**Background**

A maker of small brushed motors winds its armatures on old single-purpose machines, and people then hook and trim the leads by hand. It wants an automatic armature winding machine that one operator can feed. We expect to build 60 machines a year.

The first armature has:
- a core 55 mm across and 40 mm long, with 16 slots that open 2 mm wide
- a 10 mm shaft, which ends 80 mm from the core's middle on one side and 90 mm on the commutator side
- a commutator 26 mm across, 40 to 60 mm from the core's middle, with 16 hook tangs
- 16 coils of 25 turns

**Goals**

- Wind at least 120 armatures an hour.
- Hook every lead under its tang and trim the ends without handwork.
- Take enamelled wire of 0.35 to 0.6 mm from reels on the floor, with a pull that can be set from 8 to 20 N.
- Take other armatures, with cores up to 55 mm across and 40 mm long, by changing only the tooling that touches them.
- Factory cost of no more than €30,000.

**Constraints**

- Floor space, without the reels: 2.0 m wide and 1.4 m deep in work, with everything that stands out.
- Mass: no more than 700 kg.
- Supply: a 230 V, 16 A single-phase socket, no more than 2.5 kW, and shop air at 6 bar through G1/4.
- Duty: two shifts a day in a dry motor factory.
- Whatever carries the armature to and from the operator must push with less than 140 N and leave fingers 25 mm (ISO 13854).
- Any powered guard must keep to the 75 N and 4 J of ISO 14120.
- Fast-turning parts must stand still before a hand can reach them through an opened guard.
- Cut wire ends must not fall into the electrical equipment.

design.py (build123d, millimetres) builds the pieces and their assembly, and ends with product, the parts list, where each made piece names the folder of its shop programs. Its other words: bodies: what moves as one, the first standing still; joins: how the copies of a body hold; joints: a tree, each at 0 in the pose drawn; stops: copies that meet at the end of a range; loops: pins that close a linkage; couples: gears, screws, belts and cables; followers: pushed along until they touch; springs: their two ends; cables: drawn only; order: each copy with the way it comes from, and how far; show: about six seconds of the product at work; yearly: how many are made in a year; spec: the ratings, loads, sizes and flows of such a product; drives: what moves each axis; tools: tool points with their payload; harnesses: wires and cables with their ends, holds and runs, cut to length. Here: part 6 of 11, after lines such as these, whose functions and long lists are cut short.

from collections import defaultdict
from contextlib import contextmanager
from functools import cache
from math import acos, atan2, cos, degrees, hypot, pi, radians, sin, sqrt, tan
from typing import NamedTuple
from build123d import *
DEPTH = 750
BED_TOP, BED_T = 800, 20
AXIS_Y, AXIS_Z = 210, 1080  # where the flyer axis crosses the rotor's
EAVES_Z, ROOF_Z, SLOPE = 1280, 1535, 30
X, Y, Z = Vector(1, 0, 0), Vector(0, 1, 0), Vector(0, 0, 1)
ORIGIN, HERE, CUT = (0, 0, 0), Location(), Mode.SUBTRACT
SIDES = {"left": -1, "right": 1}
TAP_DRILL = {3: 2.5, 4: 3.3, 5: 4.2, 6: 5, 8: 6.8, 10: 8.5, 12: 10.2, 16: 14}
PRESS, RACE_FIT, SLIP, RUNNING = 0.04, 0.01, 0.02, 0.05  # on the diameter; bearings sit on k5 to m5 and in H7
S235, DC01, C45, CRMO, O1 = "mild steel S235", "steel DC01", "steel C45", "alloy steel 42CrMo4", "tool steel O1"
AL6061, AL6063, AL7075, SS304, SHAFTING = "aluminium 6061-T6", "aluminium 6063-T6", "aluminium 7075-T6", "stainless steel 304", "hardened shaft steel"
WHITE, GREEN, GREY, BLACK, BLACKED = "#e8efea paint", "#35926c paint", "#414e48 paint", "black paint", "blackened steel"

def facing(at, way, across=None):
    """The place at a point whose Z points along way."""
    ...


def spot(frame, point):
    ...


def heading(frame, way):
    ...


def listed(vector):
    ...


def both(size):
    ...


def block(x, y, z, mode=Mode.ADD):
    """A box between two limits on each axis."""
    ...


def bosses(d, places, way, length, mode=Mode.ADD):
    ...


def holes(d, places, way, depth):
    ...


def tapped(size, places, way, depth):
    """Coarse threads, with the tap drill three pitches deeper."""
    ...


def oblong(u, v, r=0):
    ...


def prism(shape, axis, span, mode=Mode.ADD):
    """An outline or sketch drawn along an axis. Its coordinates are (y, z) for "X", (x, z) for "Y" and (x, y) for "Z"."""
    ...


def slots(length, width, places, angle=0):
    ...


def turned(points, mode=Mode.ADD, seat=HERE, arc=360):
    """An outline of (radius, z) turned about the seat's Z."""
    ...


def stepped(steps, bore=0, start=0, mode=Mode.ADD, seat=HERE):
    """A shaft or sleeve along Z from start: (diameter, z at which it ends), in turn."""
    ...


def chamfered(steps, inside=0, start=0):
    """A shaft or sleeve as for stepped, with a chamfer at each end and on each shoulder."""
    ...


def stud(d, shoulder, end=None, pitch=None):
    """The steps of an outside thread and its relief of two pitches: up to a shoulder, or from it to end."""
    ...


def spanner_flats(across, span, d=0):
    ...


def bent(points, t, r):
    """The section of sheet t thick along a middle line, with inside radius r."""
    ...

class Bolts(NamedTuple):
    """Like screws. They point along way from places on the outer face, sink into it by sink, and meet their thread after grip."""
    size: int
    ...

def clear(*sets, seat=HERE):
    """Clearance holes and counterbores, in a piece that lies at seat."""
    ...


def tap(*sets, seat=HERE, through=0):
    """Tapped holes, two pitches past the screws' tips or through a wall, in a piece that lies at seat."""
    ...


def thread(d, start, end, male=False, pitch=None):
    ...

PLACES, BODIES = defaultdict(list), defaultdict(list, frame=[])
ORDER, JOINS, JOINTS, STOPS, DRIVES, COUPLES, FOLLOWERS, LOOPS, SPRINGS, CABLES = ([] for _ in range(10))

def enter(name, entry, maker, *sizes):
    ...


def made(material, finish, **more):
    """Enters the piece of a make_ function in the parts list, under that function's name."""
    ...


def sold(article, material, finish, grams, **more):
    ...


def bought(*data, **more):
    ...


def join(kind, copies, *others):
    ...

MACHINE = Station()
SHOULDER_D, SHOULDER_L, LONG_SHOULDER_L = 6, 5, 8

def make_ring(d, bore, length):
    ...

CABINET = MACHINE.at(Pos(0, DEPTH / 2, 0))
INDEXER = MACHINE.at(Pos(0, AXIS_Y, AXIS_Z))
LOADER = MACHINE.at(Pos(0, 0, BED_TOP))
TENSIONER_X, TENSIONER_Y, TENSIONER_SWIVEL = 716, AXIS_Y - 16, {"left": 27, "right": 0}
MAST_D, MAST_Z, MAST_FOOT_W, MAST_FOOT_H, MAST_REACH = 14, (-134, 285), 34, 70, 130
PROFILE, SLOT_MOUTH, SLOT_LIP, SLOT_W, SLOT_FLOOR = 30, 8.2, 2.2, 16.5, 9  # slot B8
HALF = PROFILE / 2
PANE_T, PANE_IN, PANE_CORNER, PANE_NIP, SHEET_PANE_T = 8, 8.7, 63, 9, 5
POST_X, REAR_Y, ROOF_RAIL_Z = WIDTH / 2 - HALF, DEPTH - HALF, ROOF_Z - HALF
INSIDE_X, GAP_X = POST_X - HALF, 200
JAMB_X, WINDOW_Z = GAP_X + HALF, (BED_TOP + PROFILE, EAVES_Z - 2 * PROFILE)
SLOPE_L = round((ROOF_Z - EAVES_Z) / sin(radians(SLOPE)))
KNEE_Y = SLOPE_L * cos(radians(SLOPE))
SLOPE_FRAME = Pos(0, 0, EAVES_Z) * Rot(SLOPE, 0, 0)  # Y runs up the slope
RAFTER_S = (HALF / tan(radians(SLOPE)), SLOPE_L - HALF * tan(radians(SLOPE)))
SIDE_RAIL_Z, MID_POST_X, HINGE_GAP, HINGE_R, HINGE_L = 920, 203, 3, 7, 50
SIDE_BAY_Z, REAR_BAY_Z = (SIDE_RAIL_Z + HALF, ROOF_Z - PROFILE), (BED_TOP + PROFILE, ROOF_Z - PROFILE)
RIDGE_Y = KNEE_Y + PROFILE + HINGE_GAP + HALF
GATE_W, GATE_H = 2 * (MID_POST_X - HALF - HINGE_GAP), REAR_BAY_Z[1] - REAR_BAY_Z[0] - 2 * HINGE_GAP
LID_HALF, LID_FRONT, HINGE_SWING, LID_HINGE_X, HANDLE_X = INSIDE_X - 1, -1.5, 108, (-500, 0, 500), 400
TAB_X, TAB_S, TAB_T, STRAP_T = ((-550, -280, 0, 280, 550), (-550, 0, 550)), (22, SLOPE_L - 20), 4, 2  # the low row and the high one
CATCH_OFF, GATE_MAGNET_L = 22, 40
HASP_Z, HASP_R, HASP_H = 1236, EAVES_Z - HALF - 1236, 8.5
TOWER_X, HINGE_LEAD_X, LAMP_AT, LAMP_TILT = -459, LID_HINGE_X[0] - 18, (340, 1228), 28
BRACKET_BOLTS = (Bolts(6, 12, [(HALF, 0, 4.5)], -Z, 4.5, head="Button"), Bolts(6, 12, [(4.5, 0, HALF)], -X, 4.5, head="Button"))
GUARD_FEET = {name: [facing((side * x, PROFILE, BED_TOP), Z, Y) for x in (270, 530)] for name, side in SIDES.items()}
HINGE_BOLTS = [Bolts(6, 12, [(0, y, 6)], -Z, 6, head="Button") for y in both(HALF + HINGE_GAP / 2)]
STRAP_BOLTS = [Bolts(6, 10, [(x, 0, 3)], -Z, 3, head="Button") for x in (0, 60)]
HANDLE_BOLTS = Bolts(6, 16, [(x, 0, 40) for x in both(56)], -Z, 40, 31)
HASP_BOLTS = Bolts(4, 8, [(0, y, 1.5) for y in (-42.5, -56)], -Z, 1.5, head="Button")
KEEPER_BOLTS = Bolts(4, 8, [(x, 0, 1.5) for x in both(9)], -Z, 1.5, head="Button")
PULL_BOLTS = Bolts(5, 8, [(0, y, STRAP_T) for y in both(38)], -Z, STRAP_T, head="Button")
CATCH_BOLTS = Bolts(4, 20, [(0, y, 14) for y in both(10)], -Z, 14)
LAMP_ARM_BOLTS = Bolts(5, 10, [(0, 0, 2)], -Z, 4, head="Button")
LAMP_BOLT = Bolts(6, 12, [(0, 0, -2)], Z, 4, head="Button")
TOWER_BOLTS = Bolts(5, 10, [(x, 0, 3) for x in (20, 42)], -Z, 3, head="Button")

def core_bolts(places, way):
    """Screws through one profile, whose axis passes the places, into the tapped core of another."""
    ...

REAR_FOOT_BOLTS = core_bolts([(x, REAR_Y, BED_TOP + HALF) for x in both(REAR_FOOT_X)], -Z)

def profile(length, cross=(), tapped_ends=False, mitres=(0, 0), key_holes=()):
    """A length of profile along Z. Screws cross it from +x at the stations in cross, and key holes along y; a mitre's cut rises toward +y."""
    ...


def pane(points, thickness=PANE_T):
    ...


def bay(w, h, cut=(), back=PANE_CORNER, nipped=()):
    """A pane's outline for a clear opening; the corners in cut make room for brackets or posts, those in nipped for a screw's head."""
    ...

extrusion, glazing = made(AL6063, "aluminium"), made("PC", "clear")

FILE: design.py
@extrusion
def make_gate_stile():
    return profile(GATE_H, (HALF, GATE_H - HALF))


@extrusion
def make_gate_rail():
    return profile(GATE_W - 2 * PROFILE, tapped_ends=True)


@glazing
def make_window_pane():
    return pane(bay(INSIDE_X - GAP_X - PROFILE, WINDOW_Z[1] - WINDOW_Z[0], range(4)))


@glazing
def make_gate_pane():
    return pane(bay(GATE_W - 2 * PROFILE, GATE_H - 2 * PROFILE))


@glazing
def make_roof_pane():
    return pane(bay(2 * INSIDE_X, REAR_Y - RIDGE_Y - PROFILE, [2, 3], 20))


@glazing
def make_quarter_pane():
    return pane(bay(DEPTH - 2 * PROFILE - KNEE_Y, SIDE_BAY_Z[1] - SIDE_BAY_Z[0], [2], nipped=[1]))


@glazing
def make_sill_pane():
    """It stands on the bed under the side rail, astride the tensioner's foot."""
    high = SIDE_RAIL_Z - HALF - BED_TOP
    foot, screw = TENSIONER_Y - DEPTH / 2, KNEE_Y + HALF - DEPTH / 2
    with BuildPart() as sheet:
        add(pane([(y, max(z + high / 2, 0)) for y, z in bay(DEPTH - 2 * PROFILE, high, nipped=[2, 3])]))
        prism(oblong([foot + y for y in both(MAST_FOOT_W / 2 + 2)], both(32), 6), "Z", both(PANE_T), CUT)
        prism(oblong([screw + y for y in both(12)], (high - 1, high + PROFILE), 5), "Z", both(PANE_T), CUT)  # clears the side post's screw
    return sheet.part


@glazing
def make_left_side_pane():
    def top(y):
        return EAVES_Z + y * tan(radians(SLOPE)) - (PROFILE - PANE_IN) / cos(radians(SLOPE))

    front, back, foot = PROFILE - PANE_IN, KNEE_Y + PANE_IN, SIDE_BAY_Z[0] - PANE_IN
    with BuildPart() as sheet:
        add(pane([(y - AXIS_Y, z - AXIS_Z) for y, z in ((front, foot + PANE_NIP), (front + PANE_NIP, foot), (back, foot), (back, top(KNEE_Y)), (KNEE_Y, top(KNEE_Y)), (front, top(front)))]))
        holes(10, [Z * -PANE_T], Z, 2 * PANE_T)  # lets the wire in, but no finger
    return sheet.part


@glazing
def make_right_side_pane():
    with BuildPart() as sheet:
        add(make_left_side_pane())
        prism(slots(82, 36, [(CONDUIT_PATH[1][0][1] - AXIS_Y, CONDUIT_PATH[1][0][2] - AXIS_Z)], 100), "Z", both(PANE_T), CUT)
    return sheet.part


LID_PANE_BOLTS = Bolts(4, 10, [(x, s, TAB_T + SHEET_PANE_T) for row, s in zip(TAB_X, TAB_S) for x in row], -Z, SHEET_PANE_T, head="Button")


@glazing
def make_lid_pane():
    with BuildPart() as sheet:
        prism(oblong(both(LID_HALF - PROFILE - 1), (8, SLOPE_L - 2), 3), "Z", (0, SHEET_PANE_T))
        prism(slots(64, 24, [(TOWER_X, SLOPE_L)], 90), "Z", (0, SHEET_PANE_T), CUT)  # clears the light tower's pole with the lid open
        clear(LID_PANE_BOLTS, seat=Pos(0, 0, TAB_T))
    return sheet.part


def slope_point(s, rise):
    return tuple(spot(SLOPE_FRAME, (0, s, rise)))[1:]


def slope_at(y, rise):
    return (y, EAVES_Z + y * tan(radians(SLOPE)) + rise / cos(radians(SLOPE)))


def rafter_bolts(stations):
    return Bolts(5, 8, [(0, s, STRAP_T) for s in stations], -Z, STRAP_T, head="Button").moved(SLOPE_FRAME)


EAVES_SEAT, KNEE_SEAT = Pos(0, 0, EAVES_Z), Pos(0, KNEE_Y, ROOF_Z)

EAVES_BOLTS = (Bolts(5, 8, [(x, LID_FRONT - STRAP_T, EAVES_Z - HALF) for x in both(7)], Y, STRAP_T, head="Button"), rafter_bolts((28, 48)))
KNEE_BOLTS = (Bolts(5, 40, [(x, KNEE_Y + HALF, ROOF_Z + STRAP_T) for x in both(7)], -Z, STRAP_T + PROFILE, head="Button"),
              rafter_bolts((SLOPE_L - 42, SLOPE_L - 24))._replace(length=40, grip=STRAP_T + PROFILE))  # through rail and rafter into the knee block
LOW_TAB_BOLT = Bolts(5, 10, [(0, LID_FRONT + PROFILE + TAB_T, EAVES_Z - HALF)], -Y, TAB_T, head="Button")
HIGH_TAB_BOLT = Bolts(5, 10, [(0, KNEE_Y - TAB_T, ROOF_RAIL_Z)], Y, TAB_T, head="Button")


def lid_strap(line, wide, seat, bolts, pane_at=None):
    t = TAB_T if pane_at else STRAP_T
    with BuildPart() as strap:
        prism(bent([(y - seat.position.Y, z - seat.position.Z) for y, z in line], t, 0.6 * t), "X", both(wide / 2))
        clear(*bolts, seat=seat)
        if pane_at:
            holes(LID_PANE_BOLTS.size, [spot(seat.inverse() * SLOPE_FRAME, (0, pane_at, t))], heading(SLOPE_FRAME, -Z), t)
    return strap.part


@made(DC01, "zinc steel")
def make_eaves_strap():
    y = LID_FRONT - STRAP_T / 2
    return lid_strap([(y, EAVES_Z - PROFILE), slope_at(y, STRAP_T / 2), slope_point(58, STRAP_T / 2)], PROFILE, EAVES_SEAT, EAVES_BOLTS)


@made(DC01, "zinc steel")
def make_knee_strap():
    z = ROOF_Z + STRAP_T / 2
    return lid_strap([slope_point(SLOPE_L - 50, STRAP_T / 2), (KNEE_Y - STRAP_T / 2 * tan(radians(SLOPE / 2)), z), (KNEE_Y + 26, z)], PROFILE, KNEE_SEAT, KNEE_BOLTS)


@made(DC01, "zinc steel")
def make_low_pane_tab():
    y = LID_FRONT + PROFILE + TAB_T / 2
    return lid_strap([(y, EAVES_Z - 24), slope_at(y, TAB_T / 2), slope_point(TAB_S[0] - 9, TAB_T / 2)], 16, EAVES_SEAT, [LOW_TAB_BOLT], TAB_S[0])


@made(DC01, "zinc steel")
def make_high_pane_tab():
    y = KNEE_Y - TAB_T / 2
    return lid_strap([(y, ROOF_Z - 40), slope_at(y, TAB_T / 2), slope_point(TAB_S[1] - 8, TAB_T / 2)], 16, KNEE_SEAT, [HIGH_TAB_BOLT], TAB_S[1])


@made(AL6061, "aluminium")
def make_rafter_strap():
    with BuildPart() as strap:
        prism(slots(82, 22, [(30, 0)]), "Z", (0, 3))
        clear(*STRAP_BOLTS)
    return strap.part


@made(DC01, GREY)
def make_gate_pull():
    with BuildPart() as pull:
        prism(bent([(-12, STRAP_T / 2), (HALF + 2, STRAP_T / 2), (HALF + 2, 24), (HALF + 35, 24)], STRAP_T, STRAP_T), "Y", both(52))
        clear(PULL_BOLTS)
    return pull.part


@made(AL6061, "aluminium")
def make_lamp_arm():
    reach = LAMP_AT[0] - MID_POST_X
    with BuildPart() as arm:
        prism(oblong((-12, reach + 12), both(15), 4), "Z", both(2))
        clear(LAMP_ARM_BOLTS, LAMP_BOLT.moved(Pos(reach, 0, 0)))
    return arm.part


@bought("LED spot lamp 24 V 3 W", "aluminium", "dark grey paint", 90, threads=[thread(6, Z * 2, Z * 12)])
def make_work_lamp():
    with BuildPart() as lamp:
        turned([(0, -36), (15, -36), (15, -40), (19, -40), (19, 32, 5), (0, 32)], seat=facing(Z * 24, Y))
        bosses(16, [Z * 2], Z, 10)
        tap(LAMP_BOLT, through=10)
    return lamp.part


@cache
def make_slot_nut(size):
    """Its shoulders lie on z = 0. Two round corners let it turn one way."""
    with BuildPart() as nut:
        for reach, span in ((8, (-4.2, 0)), (3.9, (0, 1.6))):
            prism([(-3.9, -reach, 3.51), (3.9, -reach), (3.9, reach, 3.51), (-3.9, reach)], "Z", span)
        for side in both(1):
            prism([(8 * side, -2.4), (8 * side, -4.2), (6.2 * side, -4.2)], "X", both(4), CUT)
        holes(size, [Z * 1.6], -Z, 6)
    return nut.part


for size, grams in ((4, 3.9), (5, 3.6), (6, 3.2)):
    enter(f"Slot nut M{size}", sold(f"hammer nut for profile 30, slot 8, M{size}, steel", "mild steel", "zinc steel", grams, threads=[thread(size, Z * 1.6, Z * -4.2)]), make_slot_nut, size)


@cache
def make_slot_strip(length):
    lip = SLOT_MOUTH / 2
    half = [(lip, 0), (lip, -SLOT_LIP), (lip + 0.5, -SLOT_LIP), (lip - 0.3, -5), (lip - 1, -5), (lip - 1, -1)]
    with BuildPart() as strip:
        prism(half + [(-y, z) for y, z in half[::-1]], "X", (0, length))
    return strip.part


@bought("die-cast corner bracket 30 x 30 for profile 30", "aluminium A380", "#4a5550 paint", 20)
def make_corner_bracket():
    with BuildPart() as bracket:
        prism([(0, 0), (PROFILE, 0), (PROFILE, 4.5), (4.5, PROFILE), (0, PROFILE)], "Y", both(14))
        block((4.5, PROFILE), both(11), (4.5, PROFILE), CUT)
        holes(7, [(11.5, -14, 11.5)], Y, 28)
        clear(*BRACKET_BOLTS)
    return bracket.part


@bought("end cap for profile 30 x 30", "PA6", "black plastic", 3)
def make_end_cap():
    peg, rib = TAP_DRILL[8] - 0.4, TAP_DRILL[8] + 0.2
    with BuildPart() as cap:
        prism(oblong(both(HALF), both(HALF), 2), "Z", (0, 3))
        stepped([(rib, -6), (peg, -4), (rib, -2), (peg, 0)], start=-8)
    return cap.part


HINGE = "adjustable friction hinge 50 x 56 with end stop, to 7 N m"


def hinge_leaf(side, knuckles):
    prism(oblong(both(HINGE_L / 2), (side * (HINGE_R + 0.5), side * 28), 2), "Z", (0, 6))
    for span in knuckles:
        bosses(2 * HINGE_R, [(span[0], 0, HINGE_R)], X, span[1] - span[0])
        block(span, (0, side * 12), (0.5, 6))
    with Locations(*[(x, side * (HALF + HINGE_GAP / 2), 0) for x in both(18)]):
        Box(6, 8, 3)  # tabs for the slot
    clear(HINGE_BOLTS[side > 0])


@bought(HINGE, "zinc", "dark grey paint", 60)
def make_hinge_fixed_leaf():
    with BuildPart() as leaf:
        hinge_leaf(1, [(-HINGE_L / 2, -12), (12, HINGE_L / 2)])
        block(both(12), (0, 10.8), (0, 6), CUT)
        bosses(6, [(-12, 0, HINGE_R)], X, 24)
    return leaf.part


@bought(HINGE, "zinc", "dark grey paint", 55)
def make_hinge_moving_leaf():
    with BuildPart() as leaf:
        hinge_leaf(-1, [both(11.95)])
        with Locations(Pos(0, 0, HINGE_R) * Rot(HINGE_SWING - 90, 0, 0)):
            block(both(11.95), (0, HINGE_R), (0, HINGE_R + 0.5))  # heel, which lands on the frame
        holes(6 + RUNNING, [(-12, 0, HINGE_R)], X, 24)
    return leaf.part


for name, grams, maker in (("fixed", 75, make_hinge_fixed_leaf), ("moving", 55, make_hinge_moving_leaf)):
    enter(f"Safety hinge {name} leaf", sold("hinge 50 x 56 with safety contacts, 2 NC, 24 V, with 3 m lead", "zinc", "dark grey paint", grams), maker)


@bought("bridge handle 135, holes 112", "PA6-GF30", "black plastic", 55)
def make_lid_handle():
    half = [(45, 0), (68, 0), (68, 40, 12)]
    with BuildPart() as handle:
        prism([(45, 27, 8), *half] + [(-p[0], *p[1:]) for p in half[::-1]] + [(-45, 27, 8)], "Y", both(12))
        clear(HANDLE_BOLTS)
    return handle.part


HASP = "spring hasp 26 x 62 with staple"


def staple(y, shoulder):
    block(both(4), (y - 7, y + 7), (0, shoulder))
    prism([(y - 5, 0), (y + 5, 0), (y + 5, shoulder + 10, 4), (y - 5, shoulder + 10, 4)], "X", both(1))
    holes(4.5, [(-1, y, shoulder + 6)], X, 2)


@bought(HASP, SS304, "stainless steel", 22)
def make_hasp_base():
    with BuildPart() as base:
        prism(oblong(both(10), (-61, 6), 3), "Z", (0, HASP_BOLTS.grip))
        prism([(-4, 0), (4, 0), (4, HASP_H + 4, 3.5), (-4, HASP_H + 4, 3.5)], "X", both(8))
        bosses(3, [(-13, 0, HASP_H)], X, 26)
        staple(-HASP_R, HASP_H - 1)
        clear(HASP_BOLTS)
    return base.part


@bought(HASP, SS304, "stainless steel", 24)
def make_hasp_flap():
    with BuildPart() as flap:
        prism([(-13, 0), (13, 0), (13, -62, 10), (-13, -62, 10)], "Z", (HASP_H - 1, HASP_H + 1))
        bosses(8, [(-13, 0, HASP_H)], X, 26)
        block(both(8.05), both(6), (0, 2 * HASP_H), CUT)
        holes(3 + RUNNING, [(-13, 0, HASP_H)], X, 26)
        prism(slots(18, 5, [(0, -HASP_R)], 90), "Z", (0, 2 * HASP_H), CUT)
        holes(8, HASP_BOLTS.places, Z, 2 * HASP_H)
    return flap.part


@bought("staple plate for spring hasp", SS304, "stainless steel", 10)
def make_hasp_keeper():
    with BuildPart() as keeper:
        prism([(-14, -8), (14, -8), (14, 16, 12), (-14, 16, 12)], "Z", (0, KEEPER_BOLTS.grip))
        staple(0, HASP_H - 1 + LID_FRONT)
        clear(KEEPER_BOLTS)
    return keeper.part


@bought("magnetic door catch with coded safety contact, 24 V, 2 NC", "PA6-GF30", "black plastic", 45)
def make_gate_catch():
    with BuildPart() as catch:
        prism(oblong((-12, 44), both(17), 3), "Z", (0, CATCH_BOLTS.grip))
        clear(CATCH_BOLTS)
    return catch.part


@bought("coded magnet for the door catch, clips into slot 8", "PA6 and NdFeB", "black plastic", 8)
def make_gate_magnet():
    lip = SLOT_MOUTH / 2
    half = [(2.2, 0), (2.2, -7.5), (lip - 1, -7.5), (lip - 1, -1), (lip, -1), (lip, -SLOT_LIP), (lip + 0.8, -SLOT_LIP), (lip + 0.8, -3.5), (lip, -6), (lip, -SLOT_FLOOR)]
    with BuildPart() as magnet:
        prism(half + [(-y, z) for y, z in half[::-1]], "X", (0, GATE_MAGNET_L))
    return magnet.part


TOWER = "light tower 50, red and green, buzzer, on a pole, 24 V 4 W"
TOWER_D, TOWER_POLE, TOWER_BASE, TOWER_TIER, TOWER_CAP = 50, 138, 222, 66, 13


@bought(TOWER, "aluminium and ABS", "#d4d2e0 plastic", 190)
def make_tower_base():
    with BuildPart() as base:
        turned([(0, 0), (9, 0), (9, TOWER_POLE), (14, TOWER_POLE), (16, TOWER_POLE + 8), (TOWER_D / 2, TOWER_POLE + 10, 4), (TOWER_D / 2, TOWER_BASE), (0, TOWER_BASE)])
        prism(oblong((-12, 50), both(12), 4), "Z", (0, TOWER_BOLTS.grip))
        with Locations(*[(x, -TOWER_D / 2, TOWER_POLE + z) for x in (6, 16) for z in (34, 41)]):
            Box(6, 20, 3, mode=CUT)  # buzzer slots
        clear(TOWER_BOLTS)
    return base.part


for name, finish, high in (("Tower red tier", "#8c1018 plastic", TOWER_TIER), ("Tower ring", "white plastic", 3), ("Tower green tier", "#0c2c14 plastic", TOWER_TIER - 3), ("Tower cap", "white plastic", TOWER_CAP)):
    enter(name, sold(TOWER, "PC", finish, round(0.7 * high)), make_ring, TOWER_D, 0, high)


# Two gas springs carry the lid: of its 19 N m shut, 21 at 30 degrees and 4 open they leave 7 at most to the 14 of the friction hinges
GAS_SPRING, STAY_X, STAY_EYE_T, STAY_TUBE, STAY_ROD_L = "gas spring 6/15, stroke 200, 468 between eyes, 100 N", LID_HALF - HALF - 13, SHOULDER_L - 0.2, (18, 250), 246
STAY_LUG = (75, 55)  # down the slope from the knee, and under it
STAY_TOP, STAY_FOOT = Vector(0, *slope_point(SLOPE_L - STAY_LUG[0], -STAY_LUG[1])), Vector(0, KNEE_Y + HALF, 1182)
KNEE_BLOCK_W, KNEE_BLOCK_T = 2 * (LID_HALF - HALF - STAY_X), 9
STAY_POST_L, STAY_STUD_L = INSIDE_X - STAY_X, 8


@made(AL6061, "aluminium")
def make_knee_block():
    """The knee strap's screws clamp rafter and rail between it and the strap. Its lug takes the gas spring."""
    under, face, lug = ROOF_Z - PROFILE, -PROFILE - KNEE_BLOCK_T, SLOPE_L - STAY_LUG[0]
    heel = slope_at(KNEE_Y + 8, face)
    with BuildPart() as knee:
        edge = [(KNEE_Y + 26, under), (KNEE_Y + 2, under), (*slope_at(KNEE_Y + 2, -PROFILE), 4), slope_point(lug - 12, -PROFILE),
                *[(*slope_point(lug + s, -STAY_LUG[1] - 8), 6) for s in both(7)], (*slope_point(lug + 12, face), 5),
                heel, (KNEE_Y + 26, heel[1])]
        prism([(y - KNEE_Y, z - ROOF_Z, *r) for y, z, *r in edge], "X", both(KNEE_BLOCK_W / 2))
        holes(5, [STAY_TOP - KNEE_SEAT.position - X * KNEE_BLOCK_W], X, 2 * KNEE_BLOCK_W)
        tap(*KNEE_BOLTS, seat=KNEE_SEAT, through=2 * KNEE_BLOCK_T)
    return knee.part


@made(C45, "zinc steel", threads=[thread(6, Z * -STAY_POST_L, Z * -(STAY_POST_L + STAY_STUD_L), True)])
def make_stay_post():
    with BuildPart() as post:
        chamfered([*stud(6, -STAY_POST_L), (20, 0)], start=-STAY_POST_L - STAY_STUD_L)
        spanner_flats(17, (-20, -8), 20)
        tapped(5, [ORIGIN], -Z, 10)
    return post.part


def stay_eye():
    """About X, with its shank along +z."""
    prism(slots(28, 14, [(0, 7)], 90), "X", both(STAY_EYE_T / 2))
    holes(SHOULDER_D, [X * -STAY_EYE_T], X, 2 * STAY_EYE_T)


@bought(GAS_SPRING, SS304, "stainless steel", 105)
def make_gas_spring_tube():
    with BuildPart() as tube:
        stay_eye()
        stepped([(15, STAY_TUBE[1])], start=STAY_TUBE[0])
        holes(6 + RUNNING, [Z * STAY_TUBE[1]], -Z, STAY_TUBE[1] - STAY_TUBE[0] - 4)
    return tube.part


@bought(GAS_SPRING, SS304, "chrome", 60)
def make_gas_spring_rod():
    with BuildPart() as rod:
        stay_eye()
        stepped([(6, STAY_ROD_L)], start=STAY_TUBE[0])
    return rod.part


def fit_gas_spring(name):
    side, rod, tube = SIDES[name], f"{name} stay rod", f"{name} stay tube"
    inward, along, behind = X * -side, (STAY_TOP - STAY_FOOT).normalized(), Y * 450
    foot, top = (at + X * side * STAY_X for at in (STAY_FOOT, STAY_TOP))
    eyes, pins = [at + inward * SHOULDER_L / 2 for at in (foot, top)], [MACHINE.at(facing(foot, inward, Z)), MACHINE.on("lid").at(facing(top, inward))]
    pins[0].slot_nuts(Bolts(6, STAY_STUD_L, [ORIGIN], -Z, STAY_POST_L), X, then=[Z * 60, heading(pins[0].frame.inverse(), behind)])
    pins[0].put("Stay post", then=[heading(pins[0].frame.inverse(), behind)])
    MACHINE.step([MACHINE.on(rod).place("Gas spring rod", facing(eyes[0], along)), MACHINE.on(tube).place("Gas spring tube", facing(eyes[1], -along))], inward, then=[behind])
    for pin in pins:
        pin.put("Pivot screw", then=[heading(pin.frame.inverse(), behind)])
    MACHINE.joint(rod, "hinge", eyes[0], X, (-10, 15))
    MACHINE.on(rod).joint(tube, "slide", eyes[1] - along * STAY_TUBE[1], along, (0, 195))
    LOOPS.append({"between": [tube, "lid"], "at": listed(eyes[1]), "axis": listed(X)})


def hang_bracket(seat, along=Z):
    """A corner bracket, screwed by its upright leg to a slot that runs along."""
    MACHINE.at(seat).mount("Corner bracket", BRACKET_BOLTS[1], along, then=[Z * 30, X * 30])


def screw_down(seat):
    MACHINE.at(seat).bolt(BRACKET_BOLTS[0], then=[X * 30])


def fit_bracket(seat):
    MACHINE.at(seat).slot_nuts(BRACKET_BOLTS[0], X)
    hang_bracket(seat)
    screw_down(seat)


def ready_bracket(seat):
    """A bracket with its second nut on the screw, to slide into a slot from the end."""
    hang_bracket(seat)
    screw_down(seat)
    MACHINE.at(seat).put("Slot nut M6", Pos(HALF, 0, -SLOT_LIP), way=-Z)


def fit_strip(station, bar, start, normal, along, length, colour="Black"):
    finish = {"Black": "black plastic", "Blue": "#3c5c90 plastic"}[colour]
    enter(name := f"{colour} slot strip {length}", sold(f"cover strip for slot 8, {length} long", "PVC", finish, round(0.024 * length)), make_slot_strip, length)
    join("snap", station.put(name, facing(start, normal, along), way=normal, travel=10), bar)


def fit_hinge(station, seat, body, kind="Hinge"):
    hinge = station.at(seat)
    leaves = list(zip((hinge.on(body), hinge), HINGE_BOLTS))
    for leaf, bolts in leaves:
        leaf.slot_nuts(bolts, X)
    pair = hinge.unit([f"{kind} fixed leaf", f"{kind} moving leaf"], moving=body)
    for leaf, bolts in leaves:
        leaf.bolt(bolts)
    return pair


def fit_window(name):
    side, guard = SIDES[name], MACHINE
    inner, outer = side * (GAP_X + PROFILE), side * INSIDE_X
    with guard.aside(f"{name} window", -Y, travel=80):
        guard.put("Front post", Pos(side * POST_X, HALF, BED_TOP))
        guard.put("Window rail", facing((side * GAP_X, HALF, BED_TOP + HALF), X * side), way=-Y)
        jamb = guard.put("Window jamb", Pos(side * JAMB_X, HALF, WINDOW_Z[0]))
        for x, way in ((inner, side), (outer, -side)):
            fit_bracket(facing((x, HALF, WINDOW_Z[0]), Z, X * way))
        for seat in GUARD_FEET[name]:
            hang_bracket(seat, Y)
        guard.put("Window pane", facing(((inner + outer) / 2, HALF, sum(WINDOW_Z) / 2), -Y), travel=500)
        with guard.aside(f"{name} window head", travel=120):
            head = guard.put("Window rail", facing((side * GAP_X, HALF, WINDOW_Z[1] + HALF), X * side))
            for x, way in ((inner, side), (outer, -side)):
                ready_bracket(facing((x, HALF, WINDOW_Z[1]), X * way, -Z))
        join("press", guard.put("End cap", facing((side * GAP_X, HALF, WINDOW_Z[1] + HALF), X * -side), way=X * -side), head)
        fit_strip(guard, jamb, (side * JAMB_X, 0, WINDOW_Z[0]), -Y, Z, 340)
        fit_strip(guard, head, (inner, 0, WINDOW_Z[1] + HALF), -Y, X * side, 365)
        hasp = guard.at(facing((side * JAMB_X, 0, HASP_Z), -Y))
        hasp.slot_nuts(HASP_BOLTS, Y)
        pair = hasp.unit(["Hasp base", "Hasp flap"], moving=f"{name} hasp")
        hasp.bolt(HASP_BOLTS)
        hasp.joint(f"{name} hasp", "hinge", Z * HASP_H, -X, (0, 180), holds_by=pair)
        join("glue", guard.put("Jamb return", facing((side * JAMB_X, PROFILE, BED_TOP), X), way=Y), jamb)
        fit_shutter(name)
    for seat in GUARD_FEET[name]:
        guard.at(seat).bolt(BRACKET_BOLTS[0], travel=26, then=[X * 6, Y * -400 * side])
    return head


def fit_lamps():
    for side in both(1):
        arm = MACHINE.at(facing((side * MID_POST_X, DEPTH - PROFILE - 2, LAMP_AT[1]), -Y, X * side))
        lamp = arm.at(Pos(LAMP_AT[0] - MID_POST_X, 0, 0) * Rot(0, 0, 90 - side * (90 + LAMP_TILT)))
        arm.slot_nuts(LAMP_ARM_BOLTS, Y)
        with arm.aside(f"lamp {len(PLACES['Work lamp']) + 1}", travel=20):
            arm.put("Lamp arm")
            lamp.put("Work lamp")
            lamp.bolt(LAMP_BOLT)
        arm.bolt(LAMP_ARM_BOLTS)


def fit_rear_frame():
    guard = MACHINE
    with guard.aside("rear frame", Y):
        guard.put("Rear rail", facing((-INSIDE_X, REAR_Y, BED_TOP + HALF), X, -Z))
        guard.put("Rear mullion", *[Pos(x, REAR_Y, REAR_BAY_Z[0]) for x in both(MID_POST_X)])
        guard.put("Rear rail", facing((-INSIDE_X, REAR_Y, ROOF_RAIL_Z), X, Z))
        for z, way in ((BED_TOP + HALF, Z), (ROOF_RAIL_Z, -Z)):
            guard.bolt(core_bolts([(x, REAR_Y, z) for x in both(MID_POST_X)], way))
        for side in both(1):
            guard.put("Rear post", facing((side * POST_X, REAR_Y, BED_TOP), Z, X * side), way=X * side)
            guard.bolt(core_bolts([(side * POST_X, REAR_Y, z) for z in (BED_TOP + HALF, ROOF_RAIL_Z)], X * -side))
        fit_lamps()
        catches = [fit_gate_catch(x, side) for x, side in ((-MID_POST_X, -1), (MID_POST_X, -1), (MID_POST_X, 1))]
    guard.bolt(REAR_FOOT_BOLTS)
    return catches


def fit_side_frame(name):
    side, guard, mid_y = SIDES[name], MACHINE, KNEE_Y + HALF
    x = side * POST_X
    guard.put("Sill pane", facing((x, DEPTH / 2, BED_TOP), X), travel=760)
    with guard.aside(f"{name} side frame", travel=680):
        guard.put("Side rail", facing((x, PROFILE, SIDE_RAIL_Z), Y, -Z))
        guard.put("Side post", Pos(x, mid_y, SIDE_BAY_Z[0]))
        guard.bolt(core_bolts([(x, mid_y, SIDE_RAIL_Z)], Z))
        for y, way in ((PROFILE, Y), (DEPTH - PROFILE, -Y)):
            guard.bolt(Bolts(8, 20, [Vector(x, y, SIDE_RAIL_Z) - way * SLOT_LIP], way, SLOT_LIP, head="Button"))  # its head slides down the post's slot, to the key hole
    fit_strip(guard, f"Front post-{len(PLACES['Side rail'])}", (x, 0, BED_TOP + 2), -Y, Z, 475)
    guard.put("Quarter pane", facing((x, (mid_y + REAR_Y) / 2, sum(SIDE_BAY_Z) / 2), X), travel=620)
    guard.put(f"{name.capitalize()} side pane", facing((x, AXIS_Y, AXIS_Z), X), travel=620)
    with guard.aside(f"{name} roof rail", travel=80):
        guard.put(f"{name.capitalize()} roof rail", facing((x, KNEE_Y, ROOF_RAIL_Z), Y, Z))
        ready_bracket(facing((x, DEPTH - PROFILE, SIDE_BAY_Z[1]), -Y, -Z))
    guard.bolt(core_bolts([(x, mid_y, ROOF_RAIL_Z)], -Z))


def rafter_seat(x):
    return SLOPE_FRAME * facing((x, RAFTER_S[0], -HALF), Y, -X)
